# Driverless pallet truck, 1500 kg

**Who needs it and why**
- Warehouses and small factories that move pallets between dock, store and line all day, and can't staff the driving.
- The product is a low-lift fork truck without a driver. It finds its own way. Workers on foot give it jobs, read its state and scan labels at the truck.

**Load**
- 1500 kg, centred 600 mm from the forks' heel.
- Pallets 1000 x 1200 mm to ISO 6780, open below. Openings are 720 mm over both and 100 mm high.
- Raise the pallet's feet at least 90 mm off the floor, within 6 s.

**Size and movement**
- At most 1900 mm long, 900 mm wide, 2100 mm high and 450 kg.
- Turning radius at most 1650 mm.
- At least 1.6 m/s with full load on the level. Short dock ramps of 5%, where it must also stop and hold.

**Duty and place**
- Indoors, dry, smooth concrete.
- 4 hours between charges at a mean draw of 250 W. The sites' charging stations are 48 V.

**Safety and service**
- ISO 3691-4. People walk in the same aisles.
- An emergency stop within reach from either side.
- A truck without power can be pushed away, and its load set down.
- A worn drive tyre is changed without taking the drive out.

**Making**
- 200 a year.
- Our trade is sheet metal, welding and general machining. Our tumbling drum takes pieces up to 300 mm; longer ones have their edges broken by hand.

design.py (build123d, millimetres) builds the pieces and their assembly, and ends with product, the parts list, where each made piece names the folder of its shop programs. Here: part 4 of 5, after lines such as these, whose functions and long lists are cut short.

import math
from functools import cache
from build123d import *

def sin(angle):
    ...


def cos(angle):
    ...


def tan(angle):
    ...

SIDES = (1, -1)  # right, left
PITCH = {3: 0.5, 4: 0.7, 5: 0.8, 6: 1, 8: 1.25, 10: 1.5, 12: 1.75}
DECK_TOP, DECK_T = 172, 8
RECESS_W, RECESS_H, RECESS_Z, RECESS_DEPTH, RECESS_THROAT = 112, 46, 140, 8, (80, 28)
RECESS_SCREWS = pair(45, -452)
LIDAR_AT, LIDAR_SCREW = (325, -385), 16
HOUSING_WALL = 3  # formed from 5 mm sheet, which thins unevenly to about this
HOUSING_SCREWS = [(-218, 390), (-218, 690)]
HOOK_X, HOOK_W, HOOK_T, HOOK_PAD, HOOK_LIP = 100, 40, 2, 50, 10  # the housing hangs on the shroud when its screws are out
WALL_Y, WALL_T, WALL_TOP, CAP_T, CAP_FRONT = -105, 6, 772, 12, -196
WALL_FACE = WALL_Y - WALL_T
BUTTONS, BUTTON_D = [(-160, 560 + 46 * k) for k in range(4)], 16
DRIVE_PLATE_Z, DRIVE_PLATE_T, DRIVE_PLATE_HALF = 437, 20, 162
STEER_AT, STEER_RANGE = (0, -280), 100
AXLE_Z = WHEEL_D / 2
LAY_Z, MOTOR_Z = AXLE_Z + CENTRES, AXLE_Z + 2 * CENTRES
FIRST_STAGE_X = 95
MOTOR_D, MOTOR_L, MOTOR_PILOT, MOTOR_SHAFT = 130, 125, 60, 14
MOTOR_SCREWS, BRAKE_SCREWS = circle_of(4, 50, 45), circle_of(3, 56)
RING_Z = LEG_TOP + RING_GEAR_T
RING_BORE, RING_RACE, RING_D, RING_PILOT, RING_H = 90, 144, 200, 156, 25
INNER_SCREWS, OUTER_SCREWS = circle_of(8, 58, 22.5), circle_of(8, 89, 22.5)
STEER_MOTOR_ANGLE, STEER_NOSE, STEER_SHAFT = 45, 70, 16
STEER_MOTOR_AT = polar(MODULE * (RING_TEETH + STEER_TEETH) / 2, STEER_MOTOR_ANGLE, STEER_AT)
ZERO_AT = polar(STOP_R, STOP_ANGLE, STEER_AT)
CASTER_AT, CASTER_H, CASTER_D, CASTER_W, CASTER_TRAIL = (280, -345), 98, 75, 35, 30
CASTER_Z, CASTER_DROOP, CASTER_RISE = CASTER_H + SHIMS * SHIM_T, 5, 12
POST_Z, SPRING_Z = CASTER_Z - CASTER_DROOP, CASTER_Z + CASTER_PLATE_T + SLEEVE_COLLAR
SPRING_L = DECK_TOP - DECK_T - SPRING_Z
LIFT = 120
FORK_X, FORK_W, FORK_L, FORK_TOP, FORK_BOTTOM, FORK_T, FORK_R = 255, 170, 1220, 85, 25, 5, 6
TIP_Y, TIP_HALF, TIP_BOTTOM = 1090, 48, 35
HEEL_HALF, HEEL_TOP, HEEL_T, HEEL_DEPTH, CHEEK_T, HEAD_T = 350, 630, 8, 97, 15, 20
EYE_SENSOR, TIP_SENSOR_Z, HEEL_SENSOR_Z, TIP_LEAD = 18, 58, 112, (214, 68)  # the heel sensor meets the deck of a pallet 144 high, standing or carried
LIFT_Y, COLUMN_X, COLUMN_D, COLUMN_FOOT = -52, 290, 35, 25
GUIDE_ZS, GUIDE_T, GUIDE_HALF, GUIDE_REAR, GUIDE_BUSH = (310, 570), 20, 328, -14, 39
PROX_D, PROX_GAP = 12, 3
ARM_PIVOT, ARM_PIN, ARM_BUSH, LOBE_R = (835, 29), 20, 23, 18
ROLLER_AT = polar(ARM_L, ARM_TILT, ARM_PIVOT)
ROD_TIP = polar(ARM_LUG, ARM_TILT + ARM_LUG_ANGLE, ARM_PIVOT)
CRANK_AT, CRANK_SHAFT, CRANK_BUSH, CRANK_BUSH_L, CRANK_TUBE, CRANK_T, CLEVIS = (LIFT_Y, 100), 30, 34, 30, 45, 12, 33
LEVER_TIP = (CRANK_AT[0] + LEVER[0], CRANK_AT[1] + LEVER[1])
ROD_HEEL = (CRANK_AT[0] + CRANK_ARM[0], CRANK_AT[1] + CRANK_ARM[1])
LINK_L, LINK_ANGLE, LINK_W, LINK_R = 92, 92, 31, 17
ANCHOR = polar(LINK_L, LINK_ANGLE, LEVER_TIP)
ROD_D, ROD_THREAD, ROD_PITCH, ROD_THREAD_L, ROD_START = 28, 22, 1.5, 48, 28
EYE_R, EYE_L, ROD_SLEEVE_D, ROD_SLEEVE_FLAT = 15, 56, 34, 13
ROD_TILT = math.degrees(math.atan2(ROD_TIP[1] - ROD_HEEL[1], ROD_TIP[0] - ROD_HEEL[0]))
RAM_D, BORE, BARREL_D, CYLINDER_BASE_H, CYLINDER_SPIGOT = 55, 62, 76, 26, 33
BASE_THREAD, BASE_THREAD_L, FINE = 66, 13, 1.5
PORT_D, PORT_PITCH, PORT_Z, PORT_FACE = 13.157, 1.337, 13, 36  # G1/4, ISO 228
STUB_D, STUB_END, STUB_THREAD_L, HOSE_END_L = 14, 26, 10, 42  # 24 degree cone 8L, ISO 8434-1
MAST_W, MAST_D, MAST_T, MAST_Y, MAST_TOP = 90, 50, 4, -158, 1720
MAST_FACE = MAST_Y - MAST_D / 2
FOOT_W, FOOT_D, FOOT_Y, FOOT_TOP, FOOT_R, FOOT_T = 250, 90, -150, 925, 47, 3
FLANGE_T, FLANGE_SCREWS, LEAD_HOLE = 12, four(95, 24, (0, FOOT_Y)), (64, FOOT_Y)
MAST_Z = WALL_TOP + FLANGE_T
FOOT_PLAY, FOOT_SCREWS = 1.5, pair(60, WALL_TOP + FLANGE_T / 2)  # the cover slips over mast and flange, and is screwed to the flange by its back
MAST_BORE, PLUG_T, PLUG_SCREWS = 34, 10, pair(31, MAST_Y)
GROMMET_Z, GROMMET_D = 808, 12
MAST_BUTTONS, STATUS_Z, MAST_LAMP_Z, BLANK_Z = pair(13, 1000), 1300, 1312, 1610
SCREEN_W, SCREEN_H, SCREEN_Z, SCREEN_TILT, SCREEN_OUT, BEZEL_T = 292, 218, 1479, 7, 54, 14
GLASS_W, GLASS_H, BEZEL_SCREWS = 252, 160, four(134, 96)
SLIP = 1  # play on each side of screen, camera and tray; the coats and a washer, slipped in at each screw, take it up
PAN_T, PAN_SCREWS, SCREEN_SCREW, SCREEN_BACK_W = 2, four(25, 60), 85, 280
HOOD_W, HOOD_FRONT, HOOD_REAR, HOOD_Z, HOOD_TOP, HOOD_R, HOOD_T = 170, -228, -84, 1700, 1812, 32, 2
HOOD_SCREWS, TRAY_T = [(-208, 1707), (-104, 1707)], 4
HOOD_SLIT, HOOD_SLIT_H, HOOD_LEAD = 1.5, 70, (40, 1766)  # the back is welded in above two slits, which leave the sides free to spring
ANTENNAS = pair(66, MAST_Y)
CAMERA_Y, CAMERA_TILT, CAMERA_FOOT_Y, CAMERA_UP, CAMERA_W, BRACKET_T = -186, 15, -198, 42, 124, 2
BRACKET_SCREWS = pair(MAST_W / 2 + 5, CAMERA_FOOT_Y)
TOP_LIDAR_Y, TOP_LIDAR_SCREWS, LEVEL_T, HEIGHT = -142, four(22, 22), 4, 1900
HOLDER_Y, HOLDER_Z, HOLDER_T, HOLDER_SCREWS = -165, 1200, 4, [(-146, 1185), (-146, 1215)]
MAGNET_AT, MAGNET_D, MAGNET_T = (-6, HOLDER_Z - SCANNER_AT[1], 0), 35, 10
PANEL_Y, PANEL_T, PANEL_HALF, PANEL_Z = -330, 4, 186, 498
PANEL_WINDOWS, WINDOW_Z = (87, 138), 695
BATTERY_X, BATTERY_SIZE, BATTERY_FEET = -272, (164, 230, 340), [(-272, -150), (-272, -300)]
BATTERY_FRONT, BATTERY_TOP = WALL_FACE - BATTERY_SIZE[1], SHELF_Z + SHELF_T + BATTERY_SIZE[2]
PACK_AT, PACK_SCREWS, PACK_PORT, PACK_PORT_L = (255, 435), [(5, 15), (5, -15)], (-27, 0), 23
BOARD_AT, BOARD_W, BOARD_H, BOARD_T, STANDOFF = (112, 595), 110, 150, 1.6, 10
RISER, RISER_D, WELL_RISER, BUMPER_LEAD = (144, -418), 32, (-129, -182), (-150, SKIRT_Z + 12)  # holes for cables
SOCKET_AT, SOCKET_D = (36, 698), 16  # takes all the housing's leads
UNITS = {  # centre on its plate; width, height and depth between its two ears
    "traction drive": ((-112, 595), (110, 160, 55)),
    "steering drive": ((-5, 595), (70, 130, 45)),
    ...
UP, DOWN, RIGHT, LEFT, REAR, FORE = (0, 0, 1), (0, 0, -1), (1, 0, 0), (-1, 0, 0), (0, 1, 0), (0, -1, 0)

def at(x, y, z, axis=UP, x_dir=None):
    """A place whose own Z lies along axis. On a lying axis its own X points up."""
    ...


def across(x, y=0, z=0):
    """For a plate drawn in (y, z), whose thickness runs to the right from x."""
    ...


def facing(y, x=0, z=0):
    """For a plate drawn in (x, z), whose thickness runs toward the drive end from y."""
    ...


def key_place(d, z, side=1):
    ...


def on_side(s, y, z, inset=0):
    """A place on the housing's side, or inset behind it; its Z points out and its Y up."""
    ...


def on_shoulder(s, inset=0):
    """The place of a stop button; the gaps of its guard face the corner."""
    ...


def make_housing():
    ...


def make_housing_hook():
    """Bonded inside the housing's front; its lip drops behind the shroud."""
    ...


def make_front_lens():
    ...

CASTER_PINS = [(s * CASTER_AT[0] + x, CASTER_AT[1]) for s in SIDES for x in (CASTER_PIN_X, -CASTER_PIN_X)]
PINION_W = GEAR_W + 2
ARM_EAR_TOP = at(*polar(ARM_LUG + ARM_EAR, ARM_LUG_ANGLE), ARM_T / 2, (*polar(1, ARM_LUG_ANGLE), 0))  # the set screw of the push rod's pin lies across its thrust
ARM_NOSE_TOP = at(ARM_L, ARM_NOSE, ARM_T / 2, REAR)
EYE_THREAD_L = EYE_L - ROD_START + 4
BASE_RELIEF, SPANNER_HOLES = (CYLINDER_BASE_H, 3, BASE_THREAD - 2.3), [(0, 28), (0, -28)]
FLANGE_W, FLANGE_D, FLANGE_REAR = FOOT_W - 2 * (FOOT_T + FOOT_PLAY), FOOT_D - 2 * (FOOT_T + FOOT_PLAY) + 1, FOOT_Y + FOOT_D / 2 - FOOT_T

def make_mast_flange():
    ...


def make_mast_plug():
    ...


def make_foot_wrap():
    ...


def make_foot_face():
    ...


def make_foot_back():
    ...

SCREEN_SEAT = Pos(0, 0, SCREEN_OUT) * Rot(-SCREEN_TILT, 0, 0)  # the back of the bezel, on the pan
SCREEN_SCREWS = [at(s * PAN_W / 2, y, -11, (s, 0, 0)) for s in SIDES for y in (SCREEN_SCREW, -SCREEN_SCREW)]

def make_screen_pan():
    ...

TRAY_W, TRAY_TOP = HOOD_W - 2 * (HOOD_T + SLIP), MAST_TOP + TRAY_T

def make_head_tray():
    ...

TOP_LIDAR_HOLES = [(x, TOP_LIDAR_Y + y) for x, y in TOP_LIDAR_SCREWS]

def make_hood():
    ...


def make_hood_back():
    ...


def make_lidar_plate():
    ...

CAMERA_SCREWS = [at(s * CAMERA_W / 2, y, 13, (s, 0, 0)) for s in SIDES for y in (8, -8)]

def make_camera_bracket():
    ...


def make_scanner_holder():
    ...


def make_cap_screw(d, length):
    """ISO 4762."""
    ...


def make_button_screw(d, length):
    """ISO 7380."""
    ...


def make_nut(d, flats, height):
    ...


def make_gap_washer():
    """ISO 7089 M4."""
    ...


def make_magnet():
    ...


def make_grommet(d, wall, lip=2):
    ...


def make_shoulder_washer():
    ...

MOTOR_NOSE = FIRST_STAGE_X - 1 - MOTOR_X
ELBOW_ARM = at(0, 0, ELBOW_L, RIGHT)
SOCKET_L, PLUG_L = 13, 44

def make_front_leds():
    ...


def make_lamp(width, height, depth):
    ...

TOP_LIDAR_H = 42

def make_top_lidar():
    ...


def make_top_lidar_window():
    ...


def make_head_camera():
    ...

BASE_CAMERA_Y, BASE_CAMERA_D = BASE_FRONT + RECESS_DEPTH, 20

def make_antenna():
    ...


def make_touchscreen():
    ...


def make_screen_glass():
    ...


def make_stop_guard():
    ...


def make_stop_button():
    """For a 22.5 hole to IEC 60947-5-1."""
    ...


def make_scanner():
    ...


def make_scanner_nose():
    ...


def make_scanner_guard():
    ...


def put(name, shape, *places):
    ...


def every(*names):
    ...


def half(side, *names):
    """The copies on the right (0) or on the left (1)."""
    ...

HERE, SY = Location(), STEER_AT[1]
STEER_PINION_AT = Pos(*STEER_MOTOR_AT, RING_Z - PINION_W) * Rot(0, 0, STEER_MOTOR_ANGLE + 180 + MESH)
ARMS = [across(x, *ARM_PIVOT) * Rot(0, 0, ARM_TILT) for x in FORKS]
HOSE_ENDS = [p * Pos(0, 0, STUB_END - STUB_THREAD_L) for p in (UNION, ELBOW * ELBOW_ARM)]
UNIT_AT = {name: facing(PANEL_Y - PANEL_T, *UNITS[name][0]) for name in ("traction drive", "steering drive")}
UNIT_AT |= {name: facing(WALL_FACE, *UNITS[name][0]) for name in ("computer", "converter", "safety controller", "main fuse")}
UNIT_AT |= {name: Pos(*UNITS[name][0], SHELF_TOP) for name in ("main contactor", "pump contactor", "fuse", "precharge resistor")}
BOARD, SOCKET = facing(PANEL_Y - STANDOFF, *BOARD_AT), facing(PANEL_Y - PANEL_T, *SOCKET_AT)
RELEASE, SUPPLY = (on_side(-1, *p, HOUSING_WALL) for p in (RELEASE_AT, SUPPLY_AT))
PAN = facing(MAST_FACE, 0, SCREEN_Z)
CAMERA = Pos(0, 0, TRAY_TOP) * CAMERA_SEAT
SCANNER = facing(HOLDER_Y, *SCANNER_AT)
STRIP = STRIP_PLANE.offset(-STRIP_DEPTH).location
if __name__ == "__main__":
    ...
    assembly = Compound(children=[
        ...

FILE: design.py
        *put("Mast flange", make_mast_flange(), Pos(0, 0, WALL_TOP)),  # Mast flange
        *put("Mast plug", make_mast_plug(), Pos(0, 0, MAST_TOP - PLUG_T)),  # Mast plug
        *put("Mast screw", make_cap_screw(10, 25), *(Pos(*p, MAST_Z) for p in FLANGE_SCREWS)),  # Mast screw
        *put("Foot wrap", make_foot_wrap(), Pos(0, FOOT_Y, WALL_TOP)),  # Foot wrap
        *put("Foot face", make_foot_face(), facing(FOOT_Y - FOOT_D / 2 + FOOT_T)),  # Foot face
        *put("Foot back", make_foot_back(), facing(FLANGE_REAR + FOOT_T)),  # Foot back
        *put("Foot screw", make_button_screw(4, 10), *(at(x, FLANGE_REAR + FOOT_T, z, REAR) for x, z in FOOT_SCREWS)),  # Foot screw
        *put("Grommet", make_grommet(GROMMET_D, FOOT_T), at(FOOT_W / 2, FOOT_Y, GROMMET_Z, RIGHT)),  # Grommet
        *put("Status lamp", make_lamp(36, 22, 4), facing(MAST_FACE, 0, STATUS_Z)),  # Status lamp
        *put("Mast lamp", make_lamp(112, 38, 8), *(at(s * MAST_W / 2, MAST_Y, MAST_LAMP_Z, (s, 0, 0)) for s in SIDES)),  # Mast lamp
        *put("Blanking screw", make_button_screw(6, 6), at(MAST_W / 2, MAST_Y, BLANK_Z, RIGHT)),  # Blanking screw
        *put("Screen pan", make_screen_pan(), PAN),  # Screen pan
        *put("Pan screw", make_button_screw(4, 6), *(PAN * Pos(*p, PAN_T) for p in PAN_SCREWS)),  # Pan screw
        *put("Touchscreen", make_touchscreen(), PAN * SCREEN_SEAT),  # Touchscreen
        *put("Screen glass", make_screen_glass(), PAN * SCREEN_SEAT * Pos(0, 4, BEZEL_T - 4)),  # Screen glass
        *put("Bezel screw", make_button_screw(3, 6), *(PAN * SCREEN_SEAT * Pos(*p, BEZEL_T) for p in BEZEL_SCREWS)),  # Bezel screw
        *put("Screen washer", make_gap_washer(), *(PAN * SCREEN_SEAT * p * Pos(0, 0, -PAN_T - SLIP) for p in SCREEN_SCREWS)),  # Screen washer
        *put("Screen screw", make_button_screw(4, 10), *(PAN * SCREEN_SEAT * p for p in SCREEN_SCREWS)),  # Screen screw
        *put("Head tray", make_head_tray(), Pos(0, 0, HOOD_Z)),  # Head tray
        *put("Tray screw", make_cap_screw(6, 12), *(Pos(*p, TRAY_TOP) for p in PLUG_SCREWS)),  # Tray screw
        *put("Antenna", make_antenna(), *(at(*p, MAST_TOP, DOWN) for p in ANTENNAS)),  # Antenna
        *put("Camera bracket", make_camera_bracket(), Pos(0, 0, TRAY_TOP)),  # Camera bracket
        *put("Bracket screw", make_button_screw(4, 6), *(Pos(*p, TRAY_TOP + BRACKET_T) for p in BRACKET_SCREWS)),  # Bracket screw
        *put("Head camera", make_head_camera(), CAMERA),  # Head camera
        *put("Camera washer", make_gap_washer(), *(CAMERA * p for p in CAMERA_SCREWS)),  # Camera washer
        *put("Head camera screw", make_button_screw(4, 10), *(CAMERA * p * Pos(0, 0, SLIP + BRACKET_T) for p in CAMERA_SCREWS)),  # Head camera screw
        *put("Hood", make_hood(), Pos(0, 0, HOOD_Z)),  # Hood
        *put("Hood back", make_hood_back(), facing(HOOD_REAR)),  # Hood back
        *put("Hood grommet", make_grommet(GROMMET_D, HOOD_T), at(HOOD_LEAD[0], HOOD_REAR, HOOD_LEAD[1], REAR)),  # Hood grommet
        *put("Hood washer", make_gap_washer(), *(at(s * TRAY_W / 2, *p, (s, 0, 0)) for s in SIDES for p in HOOD_SCREWS)),  # Hood washer
        *put("Hood screw", make_button_screw(4, 8), *(at(s * HOOD_W / 2, *p, (s, 0, 0)) for s in SIDES for p in HOOD_SCREWS)),  # Hood screw
        *put("Lidar plate", make_lidar_plate(), Pos(0, TOP_LIDAR_Y, HOOD_TOP)),  # Lidar plate
        *put("Navigation lidar", make_top_lidar(), Pos(0, TOP_LIDAR_Y, HOOD_TOP + LEVEL_T)),  # Navigation lidar
        *put("Lidar window", make_top_lidar_window(), Pos(0, TOP_LIDAR_Y, HOOD_TOP + LEVEL_T + TOP_LIDAR_H)),  # Lidar window
        *put("Top lidar screw", make_cap_screw(4, 12), *(at(*p, HOOD_TOP - HOOD_T, DOWN) for p in TOP_LIDAR_HOLES)),  # Top lidar screw
        *put("Scanner holder", make_scanner_holder(), Pos(0, 0, HOLDER_Z)),  # Scanner holder
        *put("Holder screw", make_button_screw(4, 8), *(at(MAST_W / 2 + HOLDER_T, *p, RIGHT) for p in HOLDER_SCREWS)),  # Holder screw
        *put("Barcode reader", make_scanner(), SCANNER),  # Barcode reader
        *put("Reader magnet", make_magnet(), SCANNER * Pos(MAGNET_AT)),  # Reader magnet
        *put("Reader nose", make_scanner_nose(), SCANNER),  # Reader nose
        *put("Reader guard", make_scanner_guard(), SCANNER),  # Reader guard
        # housing
        *put("Housing", make_housing(), HERE),  # Housing
        *put("Housing hook", make_housing_hook(), *(across(s * HOOK_X - HOOK_W / 2) for s in SIDES)),  # Housing hook
        *put("Shoulder washer", make_shoulder_washer(), *(on_side(s, *p) for s in SIDES for p in HOUSING_SCREWS)),  # Shoulder washer
        *put("Housing screw", make_button_screw(6, 10), *(on_side(s, *p, -1) for s in SIDES for p in HOUSING_SCREWS)),  # Housing screw
        *put("Front LED strip", make_front_leds(), STRIP),  # Front LED strip
        *put("Front lens", make_front_lens(), STRIP * Pos(0, 0, 1)),  # Front lens
        *put("Stop guard", make_stop_guard(), *(on_shoulder(s) for s in SIDES)),  # Stop guard
        *put("Stop button", make_stop_button(), *(on_shoulder(s) for s in SIDES)),  # Stop button
        *put("Stop nut", make_nut(22, 27, 6), *(on_shoulder(s, HOUSING_WALL + 6) for s in SIDES)),  # Stop nut
    ])

    def made(material, finish, *names, **more):
        return {name: {"folder": name.lower().replace(" ", "_"), "material": material, "finish": finish, **more} for name in names}

    def bought(name, finish, material, grams, *threads, **more):
        return {"bought": name, "finish": finish, "material": material, "grams": grams, **({"threads": list(threads)} if threads else {}), **more}

    def standard(name, *pieces, **more):
        return {piece: {"bought": name, **more} for piece in pieces}

    def thread(male, d, start, end, pitch=None):
        return {"male": male, "d": d, "pitch": pitch or PITCH[d], "from": list(start), "to": list(end)}

    def tapped_in(d, depth, *places):
        return [thread(False, d, p.position, (p * Pos(0, 0, -depth)).position) for p in places]

    def stub(place):
        return thread(True, STUB_D, *((place * Pos(0, 0, z)).position for z in (STUB_END, STUB_END - STUB_THREAD_L)), FINE)

    def step(copies, way=None, travel=None, **more):
        """Copies, or all those of a piece, that come from way."""
        if isinstance(copies, str):
            copies = [copies] if copies[0] == "@" or copies[-1].isdigit() else every(copies)
        return {"put": copies, **({"from": list(way), "travel": travel} if way else {}), **more}

    def group(name, *steps):
        return {"group": name, "steps": list(steps)}

    def from_sides(name, travel):
        """The right half of the copies from the right, the left half from the left."""
        return [step(half(k, name), (s, 0, 0), travel) for k, s in enumerate(SIDES)]

    def joined(how, first, *others):
        return [[first, other, how] for other in others]

    def pairs(how, firsts, seconds):
        """Each of firsts to its share of seconds."""
        return [[copy, seconds[k * len(seconds) // len(firsts)], how] for k, copy in enumerate(firsts)]

    def hinge(name, on, moves, point, axis=RIGHT, **more):
        return {"name": name, "type": "hinge", "on": on, "moves": moves, "at": list(point), "axis": list(axis), **more}

    def normal(place):
        return tuple(Plane(place).z_dir)

    S235, S355, C45 = "mild steel S235", "structural steel S355", "steel C45"
    ALLOY, CASE, SHAFT = "alloy steel 42CrMo4", "case-hardening steel 16MnCr5", "hardened shaft steel"
    DARK, BLACK, GREY, STEEL = "#3b3e47 paint", "#1d2022 paint", "#4c5158 paint", "steel"
    MOTOR = "traction servo motor 48 V 1570 W, 5 N m at 3000 rpm, with magnetic encoder, second encoder for safe speed, and a long shaft end to order (14 k6)"
    BRAKE = "spring-applied disc brake, size 10, 24 V 30 W, 16 N m"
    GEARMOTOR = "servo gearmotor 48 V 400 W, 40 N m at 86 rpm, with planetary gearbox 35:1 and two-channel absolute encoder"
    SLEWING = "slewing ring bearing 90 x 200 x 28, four-point contact, with lip seals, drilled to order"
    WHEEL = "drive wheel 230 x 70, polyurethane on cast iron, bore 60, five holes on 85, 1120 kg"
    CASTER = "swivel castor 75 x 35, polyurethane, ball bearings, 300 kg"
    READER = "handheld barcode reader 5 V"
    SCREEN = "industrial touchscreen 12 inch, 24 V 12 W"
    NAVIGATION = "navigation lidar 360 degrees, 40 m, 24 V 6 W"
    CONTACTS = "charging contact plate, two poles, 60 A"
    STOP = "emergency stop button 22 mm, two break contacts, with guard"
    AXLE_BEARING = "ball bearing 6207-2RS, 35 x 72 x 17"
    STUD = thread(True, PORT_D, (0, 0, 0), (0, 0, -11), PORT_PITCH)

    pieces = {
        **made(S235, DARK, "Deck", "Skirt", "Right skirt", "Left skirt", "Shroud", "Bulkhead", "Right post", "Left post", "Cap", "Cap fin", "Tower", "Ledge", "Drive plate",
               "Pump shelf", "Battery shelf", "Lower guide", "Upper guide", "Gusset", "Fork", "Nose", "Tip plate", "Service cover", "Stand seat"),
        **made(S355, DARK, "Link lug", "Heel plate", "Cheek", "Inner cheek", "Heel beam", "Head plate", "Column lug", "Fork rib", "Caster post"),
        **made(S355, BLACK, "Crank tube", "Crank plate", "Arm plate", "Arm tie", "Cylinder base", "Cylinder barrel", "Gear plate", "Leg brace"),
        **made(S355, "zinc steel", "Push rod", "Rod sleeve", "Link", "Rod eye"),
        **made(S235, "zinc steel", "Caster plate", "Caster shim", "Column cap", "Panel", "Battery strap", "Housing hook", "Shaft keeper"),
        **made(S235, GREY, "Mast", "Mast flange", "Mast plug", "Foot wrap", "Foot face", "Foot back"),
        **made(S235, BLACK, "Screen pan", "Head tray", "Hood", "Hood back", "Lidar plate", "Scanner holder", "Camera bracket"),
        **made(SHAFT, "chrome", "Column"),
        **made(SHAFT, STEEL, "Rod pin"),
        **made(C45, "chrome", "Piston rod"),
        **made(C45, STEEL, "Hub carrier", "Axle spacer", "Crank shaft", "Roller axle"),
        **made(ALLOY, STEEL, "Steering gear", "Axle", "Link pin", "Pivot pin"),
        **made(CASE, STEEL, "Gear", "Axle gear", "Layshaft", "Motor pinion", "Steering pinion"),
        **made("aluminium 6061-T6", "aluminium", "Gear case"),
        **made("phosphor bronze", "bronze", "Caster sleeve"),
        **made("spring steel", "blackened steel", "Caster spring"),
        **made("ABS", "#f3f3f8 plastic", "Housing"),
        **made("PA12", "#3b3e47 plastic", "Camera mouth"),
        **made("acrylic", "white plastic", "Corner lens"),
        **made("acrylic", "#d5d9e2 plastic", "Front lens"),
        **made("FR4", "green plastic", "IO board"),
        **standard("ISO4762 M3x8", "Board screw"),
        **standard("ISO4762 M4x10", "Unit screw", "Charge screw"),
        **standard("ISO4762 M4x12", "Top lidar screw"),
        **standard("ISO4762 M4x16", "Corner lidar screw"),
        **standard("ISO4762 M5x12", "Panel screw", "Pinion screw with thread lock"),
        **standard("ISO4762 M6x60", "Brake screw"),
        **standard("ISO4762 M6x12", "Tray screw", "Clip screw"),
        **standard("ISO4762 M6x16", "Keeper screw"),
        **standard("ISO4762 M6x20", "Caster screw with thread lock", "Column screw"),
        **standard("ISO4762 M6x25", "Gearbox screw"),
        **standard("ISO4762 M6x65", "Case screw"),
        **standard("ISO4762 M8x20", "Pack screw"),
        **standard("ISO4762 M8x30", "Motor screw", "Carrier screw"),
        **standard("ISO4762 M8x40", "Inner ring screw", "Outer ring screw"),
        **standard("ISO4762 M10x25", "Mast screw"),
        **standard("ISO4762 M10x30", "Leg screw", "Wheel screw", "Ledge screw"),
        **standard("ISO4762 M10x40", "Brace screw"),
        **standard("ISO4762 M12x45", "Stop screw"),
        **standard("ISO7380 M3x6", "Bezel screw", finish="zinc steel"),
        **standard("ISO7380 M4x6", "Pan screw", "Bracket screw", finish="blackened steel"),
        **standard("ISO7380 M4x8", "Holder screw", finish="blackened steel"),
        **standard("ISO7380 M4x8", "Hood screw", finish="zinc steel"),
        **standard("ISO7380 M4x10", "Head camera screw", finish="zinc steel"),
        **standard("ISO7380 M4x10", "Foot screw", "Cover screw", "Screen screw", finish="blackened steel"),
        **standard("ISO7380 M4x16", "Base camera screw", finish="blackened steel"),
        **standard("ISO7380 M6x6", "Blanking screw", finish="zinc steel"),
        **standard("ISO7380 M6x8", "Strap screw"),
        **standard("ISO7380 M6x10", "Housing screw", finish="zinc steel"),
        **standard("ISO7380 M10x20", "Axle screw with thread lock", "Post screw with thread lock"),
        **standard("ISO4026 M6x8", "Pivot set screw"),
        **standard("ISO4026 M6x6", "Pin set screw"),
        **standard("ISO7089 M4", "Screen washer", "Camera washer", "Hood washer"),
        **standard("ISO2338 6x24", "Case dowel", "Leg dowel"),
        **standard("DIN6799 12", "E-clip"),
        **standard("MAGNET 35x10", "Reader magnet"),
        **standard("STANDOFF M3x10", "Standoff"),
        **standard("BEARING 6205", "Drive bearing inner", "Drive bearing outer"),  # 2RS
        **standard("BEARING 6204", "Roller bearing inner", "Roller bearing outer"),  # 2RS
        **standard("ORING 57x3", "Base seal", material="rubber NBR"),
        "Axle bearing inner": bought(AXLE_BEARING, STEEL, STEEL, 100),
        "Axle bearing outer": bought(AXLE_BEARING, STEEL, STEEL, 190),
        **{name: bought("shoulder screw ISO 7379 12 x 30, M10", "blackened steel", STEEL, 50, thread(True, 10, (0, 0, -30), (0, 0, -46))) for name in ("Cylinder screw", "Rod screw")},
        "Ball seat": bought("conical seat DIN 6319 D 14.2", "blackened steel", STEEL, 10),
        "Ball washer": bought("spherical washer DIN 6319 C 13", "blackened steel", STEEL, 8),
        "Cushion": bought("rubber washer 12.2 x 24 x 3.5", "black rubber", "rubber NBR", 2),
        "Rod seal": bought("hydraulic U-ring rod seal 55 x 65 x 8, 160 bar", "black rubber", "rubber NBR", 8),
        "Rod bush": bought("PTFE-lined bronze bush ISO 3547 55 x 60 x 30", "bronze", "bronze", 110),
        "Bleed plug": bought("taper plug DIN 906 M8 x 1, with sealant", "zinc steel", STEEL, 2, thread(True, 8, (0, 0, 0), (0, 0, -8), 1)),
        "Grease nipple": bought("grease nipple DIN 71412 A M6", "zinc steel", STEEL, 3, thread(True, 6, (0, 0, 0), (0, 0, -5.5))),
        "Breather": bought("sintered breather plug M6", "brass", "brass", 5, thread(True, 6, (0, 0, 0), (0, 0, -6))),
        "Stop pin": bought("hardened dowel pin ISO 8734 10 x 40", STEEL, STEEL, 25),
        "Pinion washer": bought("wide washer 5.3 x 20 x 1.5", "zinc steel", STEEL, 3),
        "Eye bolt": bought("swivel eye bolt M10, 400 kg in any direction", "zinc steel", STEEL, 100, thread(True, 10, (0, 0, 0), (0, 0, -15))),
        "Rod nut": bought("thin nut DIN 439 M22 x 1.5", "zinc steel", STEEL, 44, thread(False, ROD_THREAD, (0, 0, 0), (0, 0, 11), ROD_PITCH)),
        "Switch nut": bought("sensor lock nut M12 x 1", "nickel", "brass", 4, thread(False, PROX_D, (0, 0, 0), (0, 0, 4), 1)),
        "Sensor nut": bought("sensor lock nut M18 x 1", "nickel", "brass", 8, thread(False, EYE_SENSOR, (0, 0, 0), (0, 0, 4), 1)),
        "Post washer": bought("washer ISO 7093 M10", "zinc steel", STEEL, 12),
        "Axle washer": bought("wide washer 10.5 x 40 x 2.5", "zinc steel", STEEL, 23),
        "Roller shim": bought("support washer DIN 988 20 x 28 x 2", STEEL, STEEL, 5),
        "Arm shim": bought("shim ring DIN 988 20 x 28 x 1.5", STEEL, STEEL, 4),
        "Pin shim": bought("shim ring DIN 988 16 x 22 x 1.2", STEEL, STEEL, 2),
        "Circlip": bought("circlip DIN 471 20 x 1.2", "blackened steel", "spring steel", 1.3, flexible=True),
        "Spring pin": bought("spring pin ISO 8752 5 x 40", "blackened steel", "spring steel", 4),
        "Cable clip": bought("rubber-lined clip DIN 3016 24 x 15", "zinc steel", STEEL, 16),
        "Clip spacer": bought("spacer 6.4 x 12 x 3", "zinc steel", STEEL, 2),
        "Window trim": bought("rubber edge trim for 10 mm plate, 0.6 m", "black rubber", "rubber EPDM", 23, flexible=True),
        "Pinion key": bought("parallel key DIN 6885 A 5 x 5 x 20", STEEL, STEEL, 4),
        "Gear key": bought("parallel key DIN 6885 A 8 x 7 x 20", STEEL, STEEL, 8),
        "Axle key": bought("parallel key DIN 6885 B 8 x 7 x 20", STEEL, STEEL, 9),
        "Brake key": bought("parallel key DIN 6885 A 6 x 6 x 16", STEEL, STEEL, 4),
        "Guide bush": bought("flanged PTFE-lined bronze bush ISO 3547 35 x 39 x 26", "bronze", "bronze", 60),
        "Crank bush": bought("PTFE-lined bronze bush ISO 3547 30 x 34 x 30", "bronze", "bronze", 52),
        "Arm bush": bought("PTFE-lined bronze bush ISO 3547 20 x 23 x 15", "bronze", "bronze", 13),
        **{name: bought("PTFE-lined bronze bush ISO 3547 16 x 18 x 25", "bronze", "bronze", 12) for name in ("Link bush", "Eye bush", "Sleeve bush")},
        "Axle seal": bought("shaft seal DIN 3760 42 x 55 x 7", "black rubber", "rubber NBR", 12),
        "End cap": bought("sealing end cap 42 x 7, rubber on a steel cup", "black rubber", "rubber NBR", 14),
        "Wiper": bought("metal-cased rod wiper 55 x 65 x 7", "blue rubber", "rubber NBR", 14),
        **{name: bought("cable grommet for a 12 hole", "black rubber", "rubber EPDM", 1) for name in ("Grommet", "Hood grommet")},
        "Heel grommet": bought("long cable grommet for a 12 hole", "black rubber", "rubber EPDM", 2),
        "Wall grommet": bought("cable grommet for a 26 hole", "black rubber", "rubber EPDM", 5),
        "Plate grommet": bought("long cable grommet for a 26 hole", "black rubber", "rubber EPDM", 8),
        "Riser grommet": bought("cable grommet for a 32 hole", "black rubber", "rubber EPDM", 7),
        "Strap pad": bought("self-adhesive sponge rubber pad 44 x 44 x 4", "black rubber", "rubber EPDM", 3),
        "Shoulder washer": bought("shoulder washer M6, flange 14 x 1, collar 7.6 x 3", "zinc steel", STEEL, 1),
        "Hose union": bought("hose union G1/4 to 8L with bonded seal", "zinc steel", STEEL, 45, STUD, stub(Location())),
        "Hose elbow": bought("adjustable elbow G1/4 to 8L with lock nut and seal", "zinc steel", STEEL, 80, STUD, stub(ELBOW_ARM)),
        "Hose end": bought("swaged end of a DN6 hose to EN 853 1SN (225 bar), with swivel nut 8L", "zinc steel", STEEL, 45,
                           thread(False, STUB_D, (0, 0, 0), (0, 0, STUB_THREAD_L), FINE)),
        "Housing socket": bought("keyed panel socket M16, 12 poles", "nickel", "brass", 18, thread(True, SOCKET_D, (0, 0, 0), (0, 0, -6), 1),
                                 thread(True, SOCKET_D, (0, 0, 3), (0, 0, SOCKET_L), 1)),

        "Housing plug": bought("keyed cable plug M16, 12 poles", "black plastic", "PA6", 25, thread(False, SOCKET_D, (0, 0, 5), (0, 0, SOCKET_L), 1)),
        "Traction motor": bought(MOTOR, "black paint", STEEL, 6500, *tapped_in(8, 17, *(Pos(*p) for p in MOTOR_SCREWS)),
                                 *tapped_in(6, 15, *(at(*p, -MOTOR_L, DOWN) for p in BRAKE_SCREWS))),
        "Traction rotor": bought(MOTOR, STEEL, STEEL, 2700, *tapped_in(5, 13, Pos(0, 0, MOTOR_NOSE + PINION_W - 0.5))),
        "Brake": bought(BRAKE, "zinc steel", STEEL, 2600),
        "Brake disc": bought(BRAKE, "dark grey plastic", STEEL, 250),
        "Tyre": bought(WHEEL, "#e0a020 plastic", "polyurethane", 1100),
        "Wheel centre": bought(WHEEL, "black paint", "cast iron", 4900),
        "Slewing ring inner": bought(SLEWING, STEEL, STEEL, 1800),
        "Slewing ring outer": bought(SLEWING, STEEL, STEEL, 2950, *tapped_in(8, RING_H, *(Pos(*p) for p in OUTER_SCREWS))),
        "Steering motor": bought(GEARMOTOR, "black paint", STEEL, 3900),
        "Steering output": bought(GEARMOTOR, STEEL, STEEL, 200, *tapped_in(5, 13, at(0, 0, 0.5, DOWN))),
        "Caster top": bought(CASTER, "zinc steel", STEEL, 300),
        "Caster fork": bought(CASTER, "zinc steel", STEEL, 500),
        "Caster wheel": bought(CASTER, "#e0a020 plastic", "polyurethane", 450),
        "Load roller": bought("polyurethane load roller 74 x 93 on a steel core, 750 kg", "#d0a040 plastic", "polyurethane", 1150),
        "Power pack": bought("hydraulic power pack 48 V 1000 W with thermal switch, 1.6 cm3 a turn, 0.7 l tank, pressure switch (100 bar), check, relief (110 bar), "
                             "throttle and 24 V lowering valve with manual override",
                             "grey paint", STEEL, 8000, *tapped_in(8, 17, *(at(*p, 0, DOWN) for p in PACK_SCREWS)),
                             thread(False, PORT_D, (*PACK_PORT, -PACK_PORT_L), (*PACK_PORT, 13 - PACK_PORT_L), PORT_PITCH)),
        "Battery": bought("LiFePO4 battery 48 V 27 Ah with BMS protection, thermistors, CAN, on-off input and 10 A auxiliary fuse", "#24476e paint", STEEL, 21000),
        "Traction drive": bought("servo drive 48 V, 40 A, 100 A peak, CANopen, safe torque off", "black paint", "aluminium", 1100),
        "Steering drive": bought("servo drive 48 V, 12 A, 30 A peak, CANopen, safe torque off", "black paint", "aluminium", 450),
        "Computer": bought("fanless navigation computer 24 V 25 W with inertial sensor, radio and speaker", "aluminium", "aluminium", 1200),
        "Converter": bought("isolated DC converter 48 V to 24 V 200 W", "aluminium", "aluminium", 450),
        "Safety controller": bought("programmable safety controller 24 V, PL d: inputs for contacts, OSSD pairs, an 8k2 edge and two encoders; 2 A safe outputs and relay contacts",
                                    "yellow plastic", "PA6", 550),
        "Contactor": bought("DC contactor 48 V 150 A, coil 24 V, with mirror contact", "black plastic", "PA6", 400),
        "Main fuse": bought("two-way fuse holder 80 V with a common feed, and fuses of 80 A and 2 A", "red plastic", "PA6", 120),
        "Fuse": bought("two-way fuse holder 80 V with a common feed, and fuses of 35 A and 20 A", "red plastic", "PA6", 120),
        "Precharge resistor": bought("aluminium-housed resistor 100 ohm 50 W", "aluminium", "aluminium", 40),
        "Proximity switch": bought("inductive proximity switch M12, range 4 mm, 24 V", "nickel", "brass", 30, thread(True, PROX_D, (0, 0, -0.5), (0, 0, -42), 1)),
        "Photo sensor": bought("photoelectric sensor M18, 24 V", "black plastic", "PBT", 35, thread(True, EYE_SENSOR, (0, 0, -0.5), (0, 0, -37), 1)),
        "Push button": bought("metal push button M16, 24 V", "stainless steel", "stainless steel", 15, thread(True, BUTTON_D, (0, 0, 0), (0, 0, -10), 1)),
        "Release switch": bought("key switch M16, three positions, springs back to the middle from both sides, three poles, 24 V 3 A; the key comes out in the middle only", "stainless steel", "stainless steel", 30,
                                 thread(True, BUTTON_D, (0, 0, 0), (0, 0, -10), 1)),
        "Supply socket": bought("keyed panel socket M16, two poles, 24 V 5 A, with cap", "nickel", "brass", 22, thread(True, BUTTON_D, (0, 0, 0), (0, 0, -10), 1)),
        "Corner lidar": bought("obstacle lidar 270 degrees with switched fields and an OSSD pair, 24 V 4 W", "black plastic", "PC", 280,
                               *tapped_in(4, 10, *(Pos(0, s * LIDAR_SCREW) for s in SIDES))),
        "Navigation lidar": bought(NAVIGATION, "#596260 paint", "aluminium", 200, *tapped_in(4, 9, *(at(*p, 0, DOWN) for p in TOP_LIDAR_SCREWS))),
        "Lidar window": bought(NAVIGATION, "black plastic", "PC", 40),
        "Base camera": bought("stereo depth camera 5 V 3 W", "black plastic", "aluminium", 140,
                              *tapped_in(4, 10, *(at(x, DECK_TOP - DECK_T - RECESS_Z, BASE_CAMERA_Y - y, REAR) for x, y in RECESS_SCREWS))),
        "Head camera": bought("wide depth camera 5 V 3 W", "aluminium", "aluminium", 120, *tapped_in(4, 8, *CAMERA_SCREWS)),
        "Antenna": bought("stub antenna 2.4 and 5 GHz, M6 stud", "white plastic", "ABS", 12, thread(True, 6, (0, 0, 0), (0, 0, -TRAY_T - 3))),
        "Touchscreen": bought(SCREEN, "black plastic", "aluminium", 1700, *tapped_in(4, 9, *(p * Pos(0, 0, -PAN_T - SLIP) for p in SCREEN_SCREWS)),
                              *tapped_in(3, 8, *(Pos(*p, BEZEL_T) for p in BEZEL_SCREWS))),
        "Screen glass": bought(SCREEN, "#4a5650 plastic", "glass", 200),
        "Barcode reader": bought(READER, "#9cc0a4 plastic", "ABS", 260),
        "Reader nose": bought(READER, "#e8b050 plastic", "ABS", 40),
        "Reader guard": bought(READER, "#e8b050 plastic", "ABS", 50),
        "Charge block": bought(CONTACTS, "black plastic", "PA6", 70),
        "Charge contact": bought(CONTACTS, "copper", "copper", 42),
        "Bumper": bought("self-adhesive safety edge 25 x 10, 8k2", "#303034 rubber", "rubber EPDM", 480),
        "Corner LED strip": bought("flexible LED strip 24 V 3 W", "white plastic", "PET", 10),
        "Front LED strip": bought("self-adhesive LED panel 24 V 6 W", "white plastic", "PET", 25),
        "Mast lamp": bought("self-adhesive LED signal lamp 24 V 2 W", "#d8ecec plastic", "PC", 35),
        "Status lamp": bought("self-adhesive LED status lamp 24 V 0.5 W", "white plastic", "PC", 4),
        "Stop button": bought(STOP, "#d8301c plastic", "PA6", 55, thread(True, 22, (0, 0, 3), (0, 0, -16), 1.5)),
        "Stop guard": bought("guard collar for a 22 mm stop button", "#f4c020 plastic", "PA6", 35),
        "Stop nut": bought("panel nut M22 x 1.5", "black plastic", "PA6", 3, thread(False, 22, (0, 0, 0), (0, 0, 6), 1.5)),
    }
    pieces["Drive plate"]["threads"] = [thread(False, PROX_D, (*ZERO_AT, 0), (*ZERO_AT, DRIVE_PLATE_T), 1)]
    pieces["Heel plate"]["threads"] = [thread(False, EYE_SENSOR, (0, HEEL_SENSOR_Z, 0), (0, HEEL_SENSOR_Z, HEEL_T), 1)]
    pieces["Nose"]["threads"] = [thread(False, EYE_SENSOR, *((0, y, TIP_SENSOR_Z - TIP_BOTTOM) for y in (FORK_L, FORK_L - FORK_T)), 1)]
    pieces["Push rod"]["threads"] = [thread(True, ROD_THREAD, (0, 0, 0), (0, 0, ROD_THREAD_L), ROD_PITCH)]
    pieces["Rod eye"]["threads"] = [thread(False, ROD_THREAD, (EYE_L, 0, LINK_W / 2), (EYE_L - EYE_THREAD_L, 0, LINK_W / 2), ROD_PITCH)]
    pieces["Panel"]["threads"] = [thread(False, SOCKET_D, (*SOCKET_AT, 0), (*SOCKET_AT, PANEL_T), 1)]
    pieces["Cylinder base"]["threads"] = [thread(True, BASE_THREAD, (0, 0, CYLINDER_BASE_H + BASE_THREAD_L), (0, 0, CYLINDER_BASE_H + BASE_RELIEF[1]), FINE)]
    pieces["Cylinder barrel"]["threads"] = [thread(False, BASE_THREAD, (0, 0, 0), (0, 0, BASE_THREAD_L + 2), FINE)]

    bodies = {
        "chassis": ["Deck-1"],
        "turntable": every("Gear plate", "Leg brace", "Brace screw", "Gear case", "Case screw", "Case dowel", "Grease nipple", "Breather", "Traction motor", "Motor screw", "Brake",
                           "Brake screw", "Drive bearing outer", "End cap", "Hub carrier", "Carrier screw", "Axle bearing outer", "Axle seal", "Steering gear", "Leg screw",
                           "Leg dowel", "Slewing ring inner", "Inner ring screw", "Stop pin"),
        "wheel": every("Axle", "Axle key", "Axle gear", "Axle bearing inner", "Wheel centre", "Tyre", "Wheel screw", "Axle spacer", "Axle washer",
                       "Axle screw with thread lock"),
        "layshaft": every("Layshaft", "Gear", "Gear key", "Drive bearing inner"),
        "rotor": every("Traction rotor", "Brake disc", "Brake key", "Motor pinion") + half(0, "Pinion key", "Pinion washer", "Pinion screw with thread lock"),
        "steering pinion": every("Steering output", "Steering pinion") + half(1, "Pinion key", "Pinion washer", "Pinion screw with thread lock"),
        "forks": every("Heel plate", "Cheek", "Inner cheek", "Heel beam", "Head plate", "Column lug", "Fork", "Nose", "Tip plate", "Fork rib", "Heel grommet", "Column",
                       "Column cap", "Column screw", "Piston rod", "Rod screw", "Crank shaft", "Shaft keeper", "Keeper screw", "Pivot pin", "Circlip", "Pivot set screw",
                       "Photo sensor", "Sensor nut", "Service cover", "Cover screw") + half(1, "Ball seat", "Ball washer", "Cushion"),
    }
    joints = [
        hinge("steer", "chassis", "turntable", (0, SY, RING_Z + RING_H / 2), UP, range=[-STEER_RANGE, STEER_RANGE]),
        hinge("drive wheel", "turntable", "wheel", (0, SY, AXLE_Z)),
        hinge("layshaft", "turntable", "layshaft", (FIRST_STAGE_X, SY, LAY_Z)),
        hinge("traction rotor", "turntable", "rotor", (0, SY, MOTOR_Z)),
        hinge("steering pinion", "chassis", "steering pinion", (*STEER_MOTOR_AT, RING_Z), UP),
        {"name": "lift", "type": "slide", "on": "chassis", "moves": "forks", "at": [0, LIFT_Y, sum(GUIDE_ZS) / 2], "axis": list(UP), "range": [0, LIFT]},
    ]
    stops = [{"joint": "lift", "at": 0, "between": ["Piston rod-1", "Cylinder base-1"]},
             {"joint": "lift", "at": LIFT, "between": ["Piston rod-1", "Cylinder barrel-1"]}]
    loops, springs, wheels = [], [], [["drive wheel", "Tyre-1"]]
    for k, (s, side) in enumerate(zip(SIDES, ("right", "left"))):
        x, caster = s * FORK_X, (s * CASTER_AT[0], CASTER_AT[1])
        bodies |= {
            f"{side} crank": half(k, "Crank tube", "Crank plate", "Crank bush") + half(k, "Link pin")[1:] + half(k, "Pin shim")[2:] + half(k, "E-clip")[1:],
            f"{side} link": half(k, "Link", "Link bush"),
            f"{side} push rod": half(k, "Push rod", "Rod eye", "Eye bush", "Rod nut", "Rod sleeve", "Sleeve bush"),
            f"{side} arm": half(k, "Arm plate", "Arm tie", "Arm bush", "Arm shim", "Rod pin", "Pin set screw", "Roller axle", "Spring pin", "Roller bearing inner",
                                "Roller shim"),
            f"{side} roller": half(k, "Load roller", "Roller bearing outer"),
            f"{side} caster plate": half(k, "Caster plate", "Caster sleeve", "Caster shim", "Caster top", "Caster screw with thread lock"),
            f"{side} caster fork": half(k, "Caster fork"),
            f"{side} caster wheel": half(k, "Caster wheel"),
        }
        joints += [
            hinge(f"{side} crank", "forks", f"{side} crank", (x, *CRANK_AT)),
            hinge(f"{side} link", "chassis", f"{side} link", (x, *ANCHOR)),
            hinge(f"{side} push rod", f"{side} crank", f"{side} push rod", (x, *ROD_HEEL)),
            hinge(f"{side} arm", "forks", f"{side} arm", (x, *ARM_PIVOT)),
            hinge(f"{side} roller", f"{side} arm", f"{side} roller", (x, *ROLLER_AT)),
            {"name": f"{side} caster spring", "type": "slide", "on": "chassis", "moves": f"{side} caster plate", "at": [*caster, SPRING_Z], "axis": list(UP),
             "range": [-CASTER_DROOP, CASTER_RISE]},  # it droops only over a dip, or with the truck on a jack
            hinge(f"{side} caster swivel", f"{side} caster plate", f"{side} caster fork", (*caster, CASTER_H - 12), UP),
            hinge(f"{side} caster wheel", f"{side} caster fork", f"{side} caster wheel", (caster[0], caster[1] + CASTER_TRAIL, CASTER_D / 2)),
        ]
        loops += [{"between": [f"{side} link", f"{side} crank"], "at": [x, *LEVER_TIP], "axis": list(RIGHT)},
                  {"between": [f"{side} push rod", f"{side} arm"], "at": [x, *ROD_TIP], "axis": list(RIGHT)}]
        sleeve = half(k, "Caster sleeve")[0]
        stops += [{"joint": f"{side} caster spring", "at": -CASTER_DROOP, "between": [sleeve, half(k, "Post washer")[0]]},
                  {"joint": f"{side} caster spring", "at": CASTER_RISE, "between": [sleeve, half(k, "Caster post")[0]]}]
        springs += [{"copy": copy, "from": [f"{side} caster plate", [*p, SPRING_Z]], "to": ["chassis", [*p, SPRING_Z + SPRING_L]]}
                    for copy, p in zip(half(k, "Caster spring"), CASTER_PINS[2 * k:])]
        wheels += [[f"{side} roller", f"Load roller-{k + 1}"], [f"{side} caster wheel", f"Caster wheel-{k + 1}"]]

    # All welds are MAG fillet, corner or plug welds, stitched on the sheet parts.
    # Every screw of the drive, the steering, the casters, the cylinder and the linkage is set with thread lock.
    joins = [
        *joined("weld", "Deck-1", *every("Skirt", "Right skirt", "Left skirt", "Shroud", "Bulkhead", "Tower", "Right post", "Left post", "Caster post", "Stand seat")),
        *joined("weld", "Bulkhead-1", *every("Tower", "Right post", "Left post", "Cap", "Pump shelf", "Battery shelf", "Lower guide", "Upper guide")),
        *joined("weld", "Bulkhead-1", *every("Link lug", "Gusset")),
        *joined("weld", "Lower guide-1", *every("Gusset")),
        *pairs("weld", every("Ledge"), every("Tower")),
        *joined("weld", "Cap-1", *every("Tower", "Right post", "Left post", "Cap fin")),
        *joined("weld", "Pump shelf-1", "Tower-1", "Right post-1", *half(0, "Link lug")),
        *joined("weld", "Battery shelf-1", "Tower-2", "Left post-1", *half(1, "Link lug")),
        *joined("weld", "Heel plate-1", *every("Cheek", "Inner cheek", "Heel beam", "Head plate", "Column lug", "Fork", "Fork rib")),
        *joined("weld", "Heel beam-1", *every("Inner cheek")),
        *joined("weld", "Head plate-1", *every("Cheek")),
        *pairs("weld", every("Column lug"), every("Cheek")),
        *pairs("weld", every("Column lug"), every("Inner cheek")),
        *pairs("weld", every("Nose"), every("Fork")),
        *pairs("weld", every("Tip plate"), every("Fork")),
        *pairs("weld", every("Tip plate"), every("Nose")),
        *pairs("weld", every("Fork rib"), every("Fork")),
        *pairs("weld", every("Crank plate"), every("Crank tube")),
        *pairs("weld", every("Push rod"), every("Rod sleeve")),
        *pairs("weld", every("Arm plate"), every("Arm tie")),
        *joined("weld", "Mast-1", "Mast flange-1", "Mast plug-1"),
        *joined("weld", "Foot wrap-1", "Foot face-1", "Foot back-1"),
        *joined("weld", "Hood-1", "Hood back-1"),
        *pairs("press", every("Guide bush"), ["Lower guide-1", "Upper guide-1"]),
        *pairs("press", every("Crank bush"), every("Crank tube")),
        *pairs("press", every("Link bush"), every("Link")),
        *pairs("press", every("Eye bush"), every("Rod eye")),
        *pairs("press", every("Sleeve bush"), every("Rod sleeve")),
        *pairs("press", every("Arm bush"), every("Arm plate")),
        *pairs("press", every("Roller bearing outer"), every("Load roller")),
        *pairs("press", every("Caster sleeve"), every("Caster plate")),
        *joined("press", "Layshaft-1", *every("Drive bearing inner")),
        *joined("press", "Axle-1", *every("Axle bearing inner", "Axle gear")),  # the gear's fit bears the rated torque, and its two keys the brake's
        *joined("press", "Hub carrier-1", "Axle seal-1", *every("Axle bearing outer")),
        *joined("press", "Gear plate-1", *every("Case dowel", "Leg dowel", "End cap")),
        *joined("press", "Panel-1", *every("Standoff")),
        *joined("press", "Cylinder barrel-1", "Rod bush-1", "Wiper-1"),
        *joined("glue", "Steering gear-1", "Stop pin-1"),  # retaining compound
        *joined("press", "Layshaft-1", "Gear-1"),  # a light drive fit (k6): the key carries the torque
        *joined("glue", "Battery strap-1", *every("Strap pad")),
        *joined("glue", "Charge block-1", *every("Charge contact")),  # moulded in by the plate's maker
        *pairs("snap", every("E-clip"), every("Link pin")),
        *pairs("snap", every("Circlip"), every("Pivot pin")),
        *pairs("press", every("Spring pin"), every("Arm plate")[::2]),
        *joined("glue", "Bumper-1", *every("Skirt", "Right skirt", "Left skirt")),
        *joined("glue", "Skirt-1", "Camera mouth-1"),
        *pairs("glue", every("Corner lens"), every("Right skirt", "Left skirt")),
        *pairs("glue", every("Corner LED strip"), every("Corner lens")),
        *joined("glue", "Front LED strip-1", "Housing-1", "Front lens-1"),
        *joined("glue", "Housing-1", *every("Housing hook")),  # methacrylate
        *joined("glue", "Mast-1", "Status lamp-1", *every("Mast lamp")),
        *joined("glue", "Reader magnet-1", "Barcode reader-1"),
        *joined("magnet", "Reader magnet-1", "Scanner holder-1"),
    ]

    def bearing(name, k):
        return [f"{name} inner-{k}", f"{name} outer-{k}"]

    # Weldments are reamed and coated before anything is fitted to them. Grommets and O-rings are squeezed into place, the bumper is wrapped on from
    # outside, and the leads are laid before the panel and the housing go on; here all move in straight lines
    order = [
        step("Deck"), step("Caster post", DOWN, 15), step("Stand seat", DOWN, 15),
        step("Skirt", FORE, 20), step("Right skirt", (1, -1, 0), 20), step("Left skirt", (-1, -1, 0), 20),
        step("Bulkhead", UP, 20), step("Tower", UP, 20), step("Ledge", FORE, 200), step("Shroud", FORE, 350),
        group("pump bay", step("Pump shelf"), step(half(0, "Link lug"), DOWN, 20)), step("@pump bay", UP, 520),
        group("battery bay", step("Battery shelf"), step(half(1, "Link lug"), DOWN, 20)), step("@battery bay", UP, 520),
        step("Right post", RIGHT, 30), step("Left post", LEFT, 30), step("Cap", UP, 20), step("Cap fin", UP, 20), step("Lower guide", REAR, 20), step("Upper guide", REAR, 20),
        step("Gusset", REAR, 100), step("Guide bush", UP, 30), step("Wall grommet", FORE, 12), step("Riser grommet", UP, 14),
        step("Drive plate", FORE, 320), step("Ledge screw", UP, 35), step("Plate grommet", UP, 25), step("Window trim-1", LEFT, 15), step("Window trim-2", RIGHT, 15),
        group("hub", step("Hub carrier"), step("Axle seal", RIGHT, 30), step(bearing("Axle bearing", 1), LEFT, 20), step("Axle", LEFT, 100),
              step("Axle spacer", RIGHT, 80), step(bearing("Axle bearing", 2), RIGHT, 45)),
        group("drive", step("Gear plate"), step("Leg brace", LEFT, 20), step(every("Brace screw")[:4], RIGHT, 45), step(every("Brace screw")[4:], LEFT, 45),
              step(bearing("Drive bearing", 1), RIGHT, 20), step("Case dowel", RIGHT, 20), step("Leg dowel", UP, 20),
              group("motor", step(["Traction motor-1", "Traction rotor-1"]), step("Pinion key-1", UP, 10), step("Motor pinion", RIGHT, 30),
                    step("Pinion washer-1", RIGHT, 10), step("Pinion screw with thread lock-1", RIGHT, 15),
                    step("Brake key", UP, 10), step(["Brake-1", "Brake disc-1"], LEFT, 25), step("Brake screw", LEFT, 65)),
              step("@motor", LEFT, 195), step("Motor screw", RIGHT, 45), step("@hub", LEFT, 60), step("Carrier screw", RIGHT, 45),
              step("Axle key", RIGHT, 25), step("Axle gear", RIGHT, 30), step("Axle washer", RIGHT, 10), step("Axle screw with thread lock", RIGHT, 25),
              group("layshaft", step("Layshaft"), step("Gear key", UP, 10), step("Gear", RIGHT, 45), step(bearing("Drive bearing", 2), RIGHT, 20)),
              step("@layshaft", RIGHT, 70), step("End cap", LEFT, 15),
              step("Gear case", RIGHT, 75), step("Case screw", RIGHT, 75), step("Grease nipple", RIGHT, 10), step("Breather", RIGHT, 10),
              step("Steering gear", UP, 20), step("Leg screw", UP, 45), step("Stop pin", UP, 30),
              step(bearing("Slewing ring", 1), UP, 30), step("Inner ring screw", UP, 45)),
        # The bare chassis stands on trestles for this. The wheel is changed the way it goes on here: by its five screws, with the truck jacked up and set on two stands.
        step("@drive", DOWN, 450), step("Outer ring screw", UP, 45), step("Stop screw", UP, 50),
        step(["Wheel centre-1", "Tyre-1"], path=[[-72, 0, 0], [0, 0, -200]]), step("Wheel screw", LEFT, 35),
        group("steering motor", step(["Steering motor-1", "Steering output-1"]), step("Pinion key-2", normal(STEER_PINION_AT * key_place(STEER_SHAFT, 0)), 10),
              step("Steering pinion", DOWN, 30), step("Pinion washer-2", DOWN, 10), step("Pinion screw with thread lock-2", DOWN, 15)),
        step("@steering motor", path=[[0, 0, 95], [0, -400, 0]]), step("Gearbox screw", path=[[0, 0, 250], [0, -400, 0]]),
    ]
    for k, side in enumerate(("right", "left")):
        order += [group(f"{side} caster", step(half(k, "Caster plate")), step(half(k, "Caster sleeve"), UP, 15), step(half(k, "Caster spring"), UP, 50),
                        *(step(shim, DOWN, 10) for shim in half(k, "Caster shim")[::-1]),
                        step(half(k, "Caster top", "Caster fork", "Caster wheel"), DOWN, 20), step(half(k, "Caster screw with thread lock"), DOWN, 25)),
                  step(f"@{side} caster", DOWN, 170), step(half(k, "Post washer"), DOWN, 10), step(half(k, "Post screw with thread lock"), DOWN, 25)]
    order += [
        group("cylinder", step("Cylinder barrel"), step("Rod seal", UP, 60), step("Rod bush", UP, 40), step("Wiper", UP, 10), step("Piston rod", DOWN, 245),
              group("base", step("Cylinder base"), step("Base seal", UP, 12)), step("@base", DOWN, 40), step("Bleed plug", RIGHT, 12), step("Hose union", RIGHT, 15)),
        step("Ball seat-1", UP, 10), step("Ball washer-1", UP, 10), step("@cylinder", REAR, 100), step("Cushion-1", DOWN, 10), step("Cylinder screw", DOWN, 50),
        step("Power pack", FORE, 350), step("Pack screw", REAR, 25), step("Hose elbow", REAR, 15),
        *(step(copy, normal(place), 15) for copy, place in zip(every("Hose end"), HOSE_ENDS)),
        step(["Proximity switch-1", "Proximity switch-2"], REAR, 50), step(["Switch nut-1", "Switch nut-2"], FORE, 40),
    ]
    frame = [step("Heel plate"), step("Cheek", FORE, 20), step("Head plate", UP, 30), step("Column lug", FORE, 100), step("Inner cheek", FORE, 100),
             step("Heel beam", FORE, 80), step("Fork", REAR, 20), step("Fork rib", DOWN, 70), step("Nose", REAR, 20), step("Tip plate", UP, 20),
             step("Heel grommet", FORE, 14), step("Photo sensor", REAR, 45), step("Sensor nut", FORE, 40)]
    for k, (s, side) in enumerate(zip(SIDES, ("right", "left"))):
        first, second = 2 * k + 1, 2 * k + 2
        frame += [
            group(f"{side} crank", step(half(k, "Crank tube")), step(f"Crank plate-{first}", RIGHT, 70), step(f"Crank plate-{second}", LEFT, 70),
                  step(f"Crank bush-{first}", (-s, 0, 0), 35), step(f"Crank bush-{second}", (s, 0, 0), 35)),
            step(f"@{side} crank", FORE, 100), step(half(k, "Crank shaft"), (s, 0, 0), 180), step(half(k, "Shaft keeper"), UP, 50),
            step(half(k, "Keeper screw"), (-s, 0, 0), 20),
            group(f"{side} rod", step(half(k, "Push rod")), step(half(k, "Rod sleeve"), REAR, 20), step(f"Sleeve bush-{first}", RIGHT, 35), step(f"Sleeve bush-{second}", LEFT, 35),
                  step(half(k, "Rod nut"), (0, -cos(ROD_TILT), -sin(ROD_TILT)), 45),
                  group(f"{side} eye", step(half(k, "Rod eye")), step(half(k, "Eye bush"), RIGHT, 35)), step(f"@{side} eye", (0, -cos(ROD_TILT), -sin(ROD_TILT)), 35)),
            group(f"{side} roller", step(half(k, "Load roller")), step(bearing("Roller bearing", first), RIGHT, 20), step(bearing("Roller bearing", second), LEFT, 20)),
            group(f"{side} arm", step(half(k, "Arm tie")), step(f"Arm plate-{first}", RIGHT, 20), step(f"Arm plate-{second}", LEFT, 20),
                  step(f"Arm bush-{first}", RIGHT, 20), step(f"Arm bush-{second}", LEFT, 20), step(f"@{side} roller", UP, 80), step(half(k, "Roller shim"), UP, 60),
                  step(half(k, "Roller axle"), RIGHT, 135), step(half(k, "Spring pin"), normal(ARMS[0] * ARM_NOSE_TOP), 45),
                  step(f"@{side} rod", UP, 50), step(half(k, "Rod pin"), RIGHT, 135), step(half(k, "Pin set screw"), normal(ARMS[0] * ARM_EAR_TOP), 10)),
            step(f"@{side} arm", DOWN, 90), step(half(k, "Arm shim")[:2], DOWN, 40), step(half(k, "Arm shim")[2:], DOWN, 40),
            step(half(k, "Pivot pin"), (s, 0, 0), 175), step(f"Circlip-{first}", RIGHT, 10), step(f"Circlip-{second}", LEFT, 10), step(half(k, "Pivot set screw"), DOWN, 12),
            step(half(k, "Link pin")[2], (-s, 0, 0), 70), *(step(shim, (s, 0, 0), 10) for shim in half(k, "Pin shim")[4:]), step(half(k, "E-clip")[2], DOWN, 25),
        ]
    order += [group("fork frame", *frame), step("Ball washer-2", UP, 10), step("Ball seat-2", UP, 10), step("@fork frame", REAR, 260), step("Column", UP, 475),
              step("Column cap", UP, 10), step("Column screw", UP, 25), step("Cushion-2", UP, 10), step("Rod screw", UP, 50),
              step("Service cover", REAR, 10), step("Cover screw", REAR, 15)]
    for k, (s, side) in enumerate(zip(SIDES, ("right", "left"))):
        order += [group(f"{side} link", step(half(k, "Link")), step(half(k, "Link bush"), RIGHT, 35)), step(f"@{side} link", DOWN, 260),
                  step(half(k, "Link pin")[0], (s, 0, 0), 180), step(half(k, "Link pin")[1], path=[[68 * s, 0, 0], [0, 0, -200]]),
                  *(step(shim, (-s, 0, 0), 10) for shim in half(k, "Pin shim")[:4]),
                  step(half(k, "E-clip")[1], DOWN, 25), step(half(k, "E-clip")[0], FORE, 250)]
    unit_screws = every("Unit screw")
    order += [
        step("Computer", FORE, 350), *(step(name, path=[[0, -10, 0], [0, 0, 30], [0, -340, 0]]) for name in ("Converter", "Safety controller")),
        step("Main fuse", FORE, 20), step(unit_screws[4:12], FORE, 15),
        step("Proximity switch-3", UP, 30), step("Switch nut-3", UP, 25), step("Clip spacer", RIGHT, 10), step("Cable clip", RIGHT, 10), step("Clip screw", RIGHT, 20),
        step("Contactor", UP, 20), step("Fuse", UP, 20), step("Precharge resistor", UP, 20), step(unit_screws[12:], UP, 15),
        group("panel", step("Panel"), step("Standoff", REAR, 12), step("IO board", FORE, 10), step("Board screw", FORE, 10), step("Traction drive", FORE, 10),
              step("Steering drive", FORE, 10), step(unit_screws[:4], FORE, 15), step("Housing socket", FORE, 20)),
        step("@panel", UP, 320), step("Panel screw", FORE, 15),
        step("Corner lidar", FORE, 100), step("Corner lidar screw", UP, 20),
        step("Camera mouth", path=[[0, 8, 0], [0, 0, -140]]), step("Base camera", DOWN, 140), step("Base camera screw", UP, 20),
        step("Battery", path=[[0, 0, 20], [0, -400, 0]]), group("strap", step("Battery strap"), step("Strap pad-1", DOWN, 10), step("Strap pad-2", REAR, 10)),
        step("@strap", FORE, 350), step("Strap screw-1", UP, 12), step("Strap screw-2", FORE, 12),
        step(every("Push button")[:4], normal(on_side(1, *BUTTONS[0])), 30), step(every("Release switch", "Supply socket"), normal(RELEASE), 40),
        step("Eye bolt", UP, 20),
        step(every("Charge block", "Charge contact"), LEFT, 15), step("Charge screw", LEFT, 20), step("Bumper", DOWN, 30),
    ]
    for k, s in enumerate(SIDES):
        order += [group(f"corner lamp {k + 1}", step(half(k, "Corner lens")), step(half(k, "Corner LED strip"), (-s, 1, 0), 20)), step(f"@corner lamp {k + 1}", (s, -1, 0), 20)]
    order += [
        group("mast", step("Mast flange"), step("Mast", UP, 20), step("Mast plug", UP, 20)), step("@mast", UP, 20), step("Mast screw", UP, 30),
        group("foot cover", step("Foot wrap"), step("Foot face", FORE, 20), step("Foot back", REAR, 20), step("Grommet", RIGHT, 10)), step("@foot cover", UP, 960),
        step("Foot screw", REAR, 15), step(every("Push button")[4:], FORE, 30), step("Status lamp", FORE, 10), *from_sides("Mast lamp", 10), step("Blanking screw", RIGHT, 10),
        step("Screen pan", FORE, 20), step("Pan screw", FORE, 15), step(["Touchscreen-1", "Screen glass-1"], normal(PAN * SCREEN_SEAT), 35),
        *(step(every("Screen washer")[k::2], (0, s * sin(SCREEN_TILT), s * cos(SCREEN_TILT)), 30) for k, s in enumerate(SIDES)), *from_sides("Screen screw", 12),
        step("Bezel screw", normal(PAN * SCREEN_SEAT), 10),
        step("Scanner holder", RIGHT, 20), step("Holder screw", RIGHT, 12),
        group("reader", step(every("Barcode reader", "Reader nose", "Reader guard")), step("Reader magnet", REAR, 15)), step("@reader", FORE, 30),
        step("Head tray", UP, 30), step("Tray screw", UP, 15), step("Antenna", DOWN, 10), step("Camera bracket", UP, 10), step("Bracket screw", UP, 12),
        step("Head camera", normal(CAMERA), 15), step("Camera washer", normal(CAMERA), 25), *from_sides("Head camera screw", 12),
        group("hood", step("Hood"), step("Hood back", REAR, 10), step("Hood grommet", REAR, 10), step("Lidar plate", UP, 10), step(["Navigation lidar-1", "Lidar window-1"], UP, 10),
              step("Top lidar screw", DOWN, 15)),
        step("@hood", UP, 90), step("Hood washer", DOWN, 15), *from_sides("Hood screw", 12),
        group("housing", step("Housing"), step("Housing hook", REAR, 20), step("Front LED strip", normal(STRIP), 10), step("Front lens", normal(STRIP), 10),
              step("Stop guard", normal(on_shoulder(1)), 10), step("Stop button", normal(on_shoulder(1)), 55), step("Stop nut", [-v for v in normal(on_shoulder(1))], 50)),
        step("Housing plug", FORE, 15), step("@housing", path=[[0, 0, HOOK_LIP + 2], [0, -320, 0]]),
        *(step(half(k, name), normal(on_side(s, *HOUSING_SCREWS[0])), 15) for k, s in enumerate(SIDES) for name in ("Shoulder washer", "Housing screw")),
    ]

    def cable(d, colour, *points):
        """Straight runs from point to point, joined by bends of four diameters. A point (x, y, z, body) moves with that body; (x, y, z, radius) has that bend."""
        places, more = [Vector(*tuple(p)[:3]) for p in points], [(*p, "chassis")[3] for p in points]
        on, radii = [m if isinstance(m, str) else "chassis" for m in more], [4 * d if isinstance(m, str) else m for m in more]
        legs = [b - a for a, b in zip(places, places[1:])]
        cuts = [0, *(radius * tan(a.get_angle(b) / 2) for radius, a, b in zip(radii[1:], legs, legs[1:])), 0]
        room = [leg.length / max(a + b, 1) for leg, a, b in zip(legs, cuts, cuts[1:])]
        cuts = [0, *(cut * min(1, a, b) for cut, a, b in zip(cuts[1:], room, room[1:])), 0]
        through = []
        for k, way in enumerate(leg.normalized() for leg in legs):
            ends = [(on[k], places[k] + way * cuts[k]), (on[k + 1], places[k + 1] - way * cuts[k + 1])]
            through += [[body, [round(v, 1) for v in p], [round(v, 3) for v in way]] for body, p in ends[(ends[1][1] - ends[0][1]).length < 2:]]
        return {"d": d, "finish": f"{colour} rubber", "through": through}

    def out_of(place, length):
        """Where a lead leaves along the Z of place, and its first bend."""
        return [place.position, (place * Pos(0, 0, length)).position]

    def terminal(name, row, x, length):
        """A lead on the upper (1) or lower (-1) row of a unit: the drives take it from their edge, the others from above."""
        _, height, depth = UNITS[name][1]
        place = at(x, row * (height / 2 - 3), depth - 5, (0, row, 0)) if "drive" in name else Pos(x, row * (height / 2 - 9), depth)
        return out_of(UNIT_AT[name] * place, length)

    def into(*lead):
        return terminal(*lead)[::-1]

    def safety(row, k, length):
        """Into the safety controller, whose terminals are counted from the left."""
        return into("safety controller", row, 10 * k - 45, length)

    def socket(x, y, length=22):
        """A plug on the IO board."""
        return out_of(BOARD * Pos(x, y, BOARD_T + 9), length)

    def output(k, length=22, x=0):
        return socket(14 * k - 35 + x, -60, length)

    def input_plug(k, length=22):
        return socket((-34.2, 14.8)[k // 6] + 3.81 * (k % 6), 60, length)

    def to_input(k, y):
        """From y behind the panel, through one of its windows, to an input of the IO board."""
        plug, bend = input_plug(k)
        return [(bend.X, y, WINDOW_Z), (bend.X, bend.Y, WINDOW_Z), bend, plug]

    def battery_plug(i, j, z):
        return out_of(Pos(BATTERY_X - 30 + 10 * i, WALL_FACE - BATTERY_SIZE[1] / 2 - 80 + 11 * j, BATTERY_TOP + 18), z - BATTERY_TOP - 18)

    def riser(s, dx, dy, low, high):
        """Up through the deck and in front of the drive plate, clear of the battery's way out."""
        return [(s * (RISER[0] + dx), RISER[1] + dy, z) for z in (low, high)]
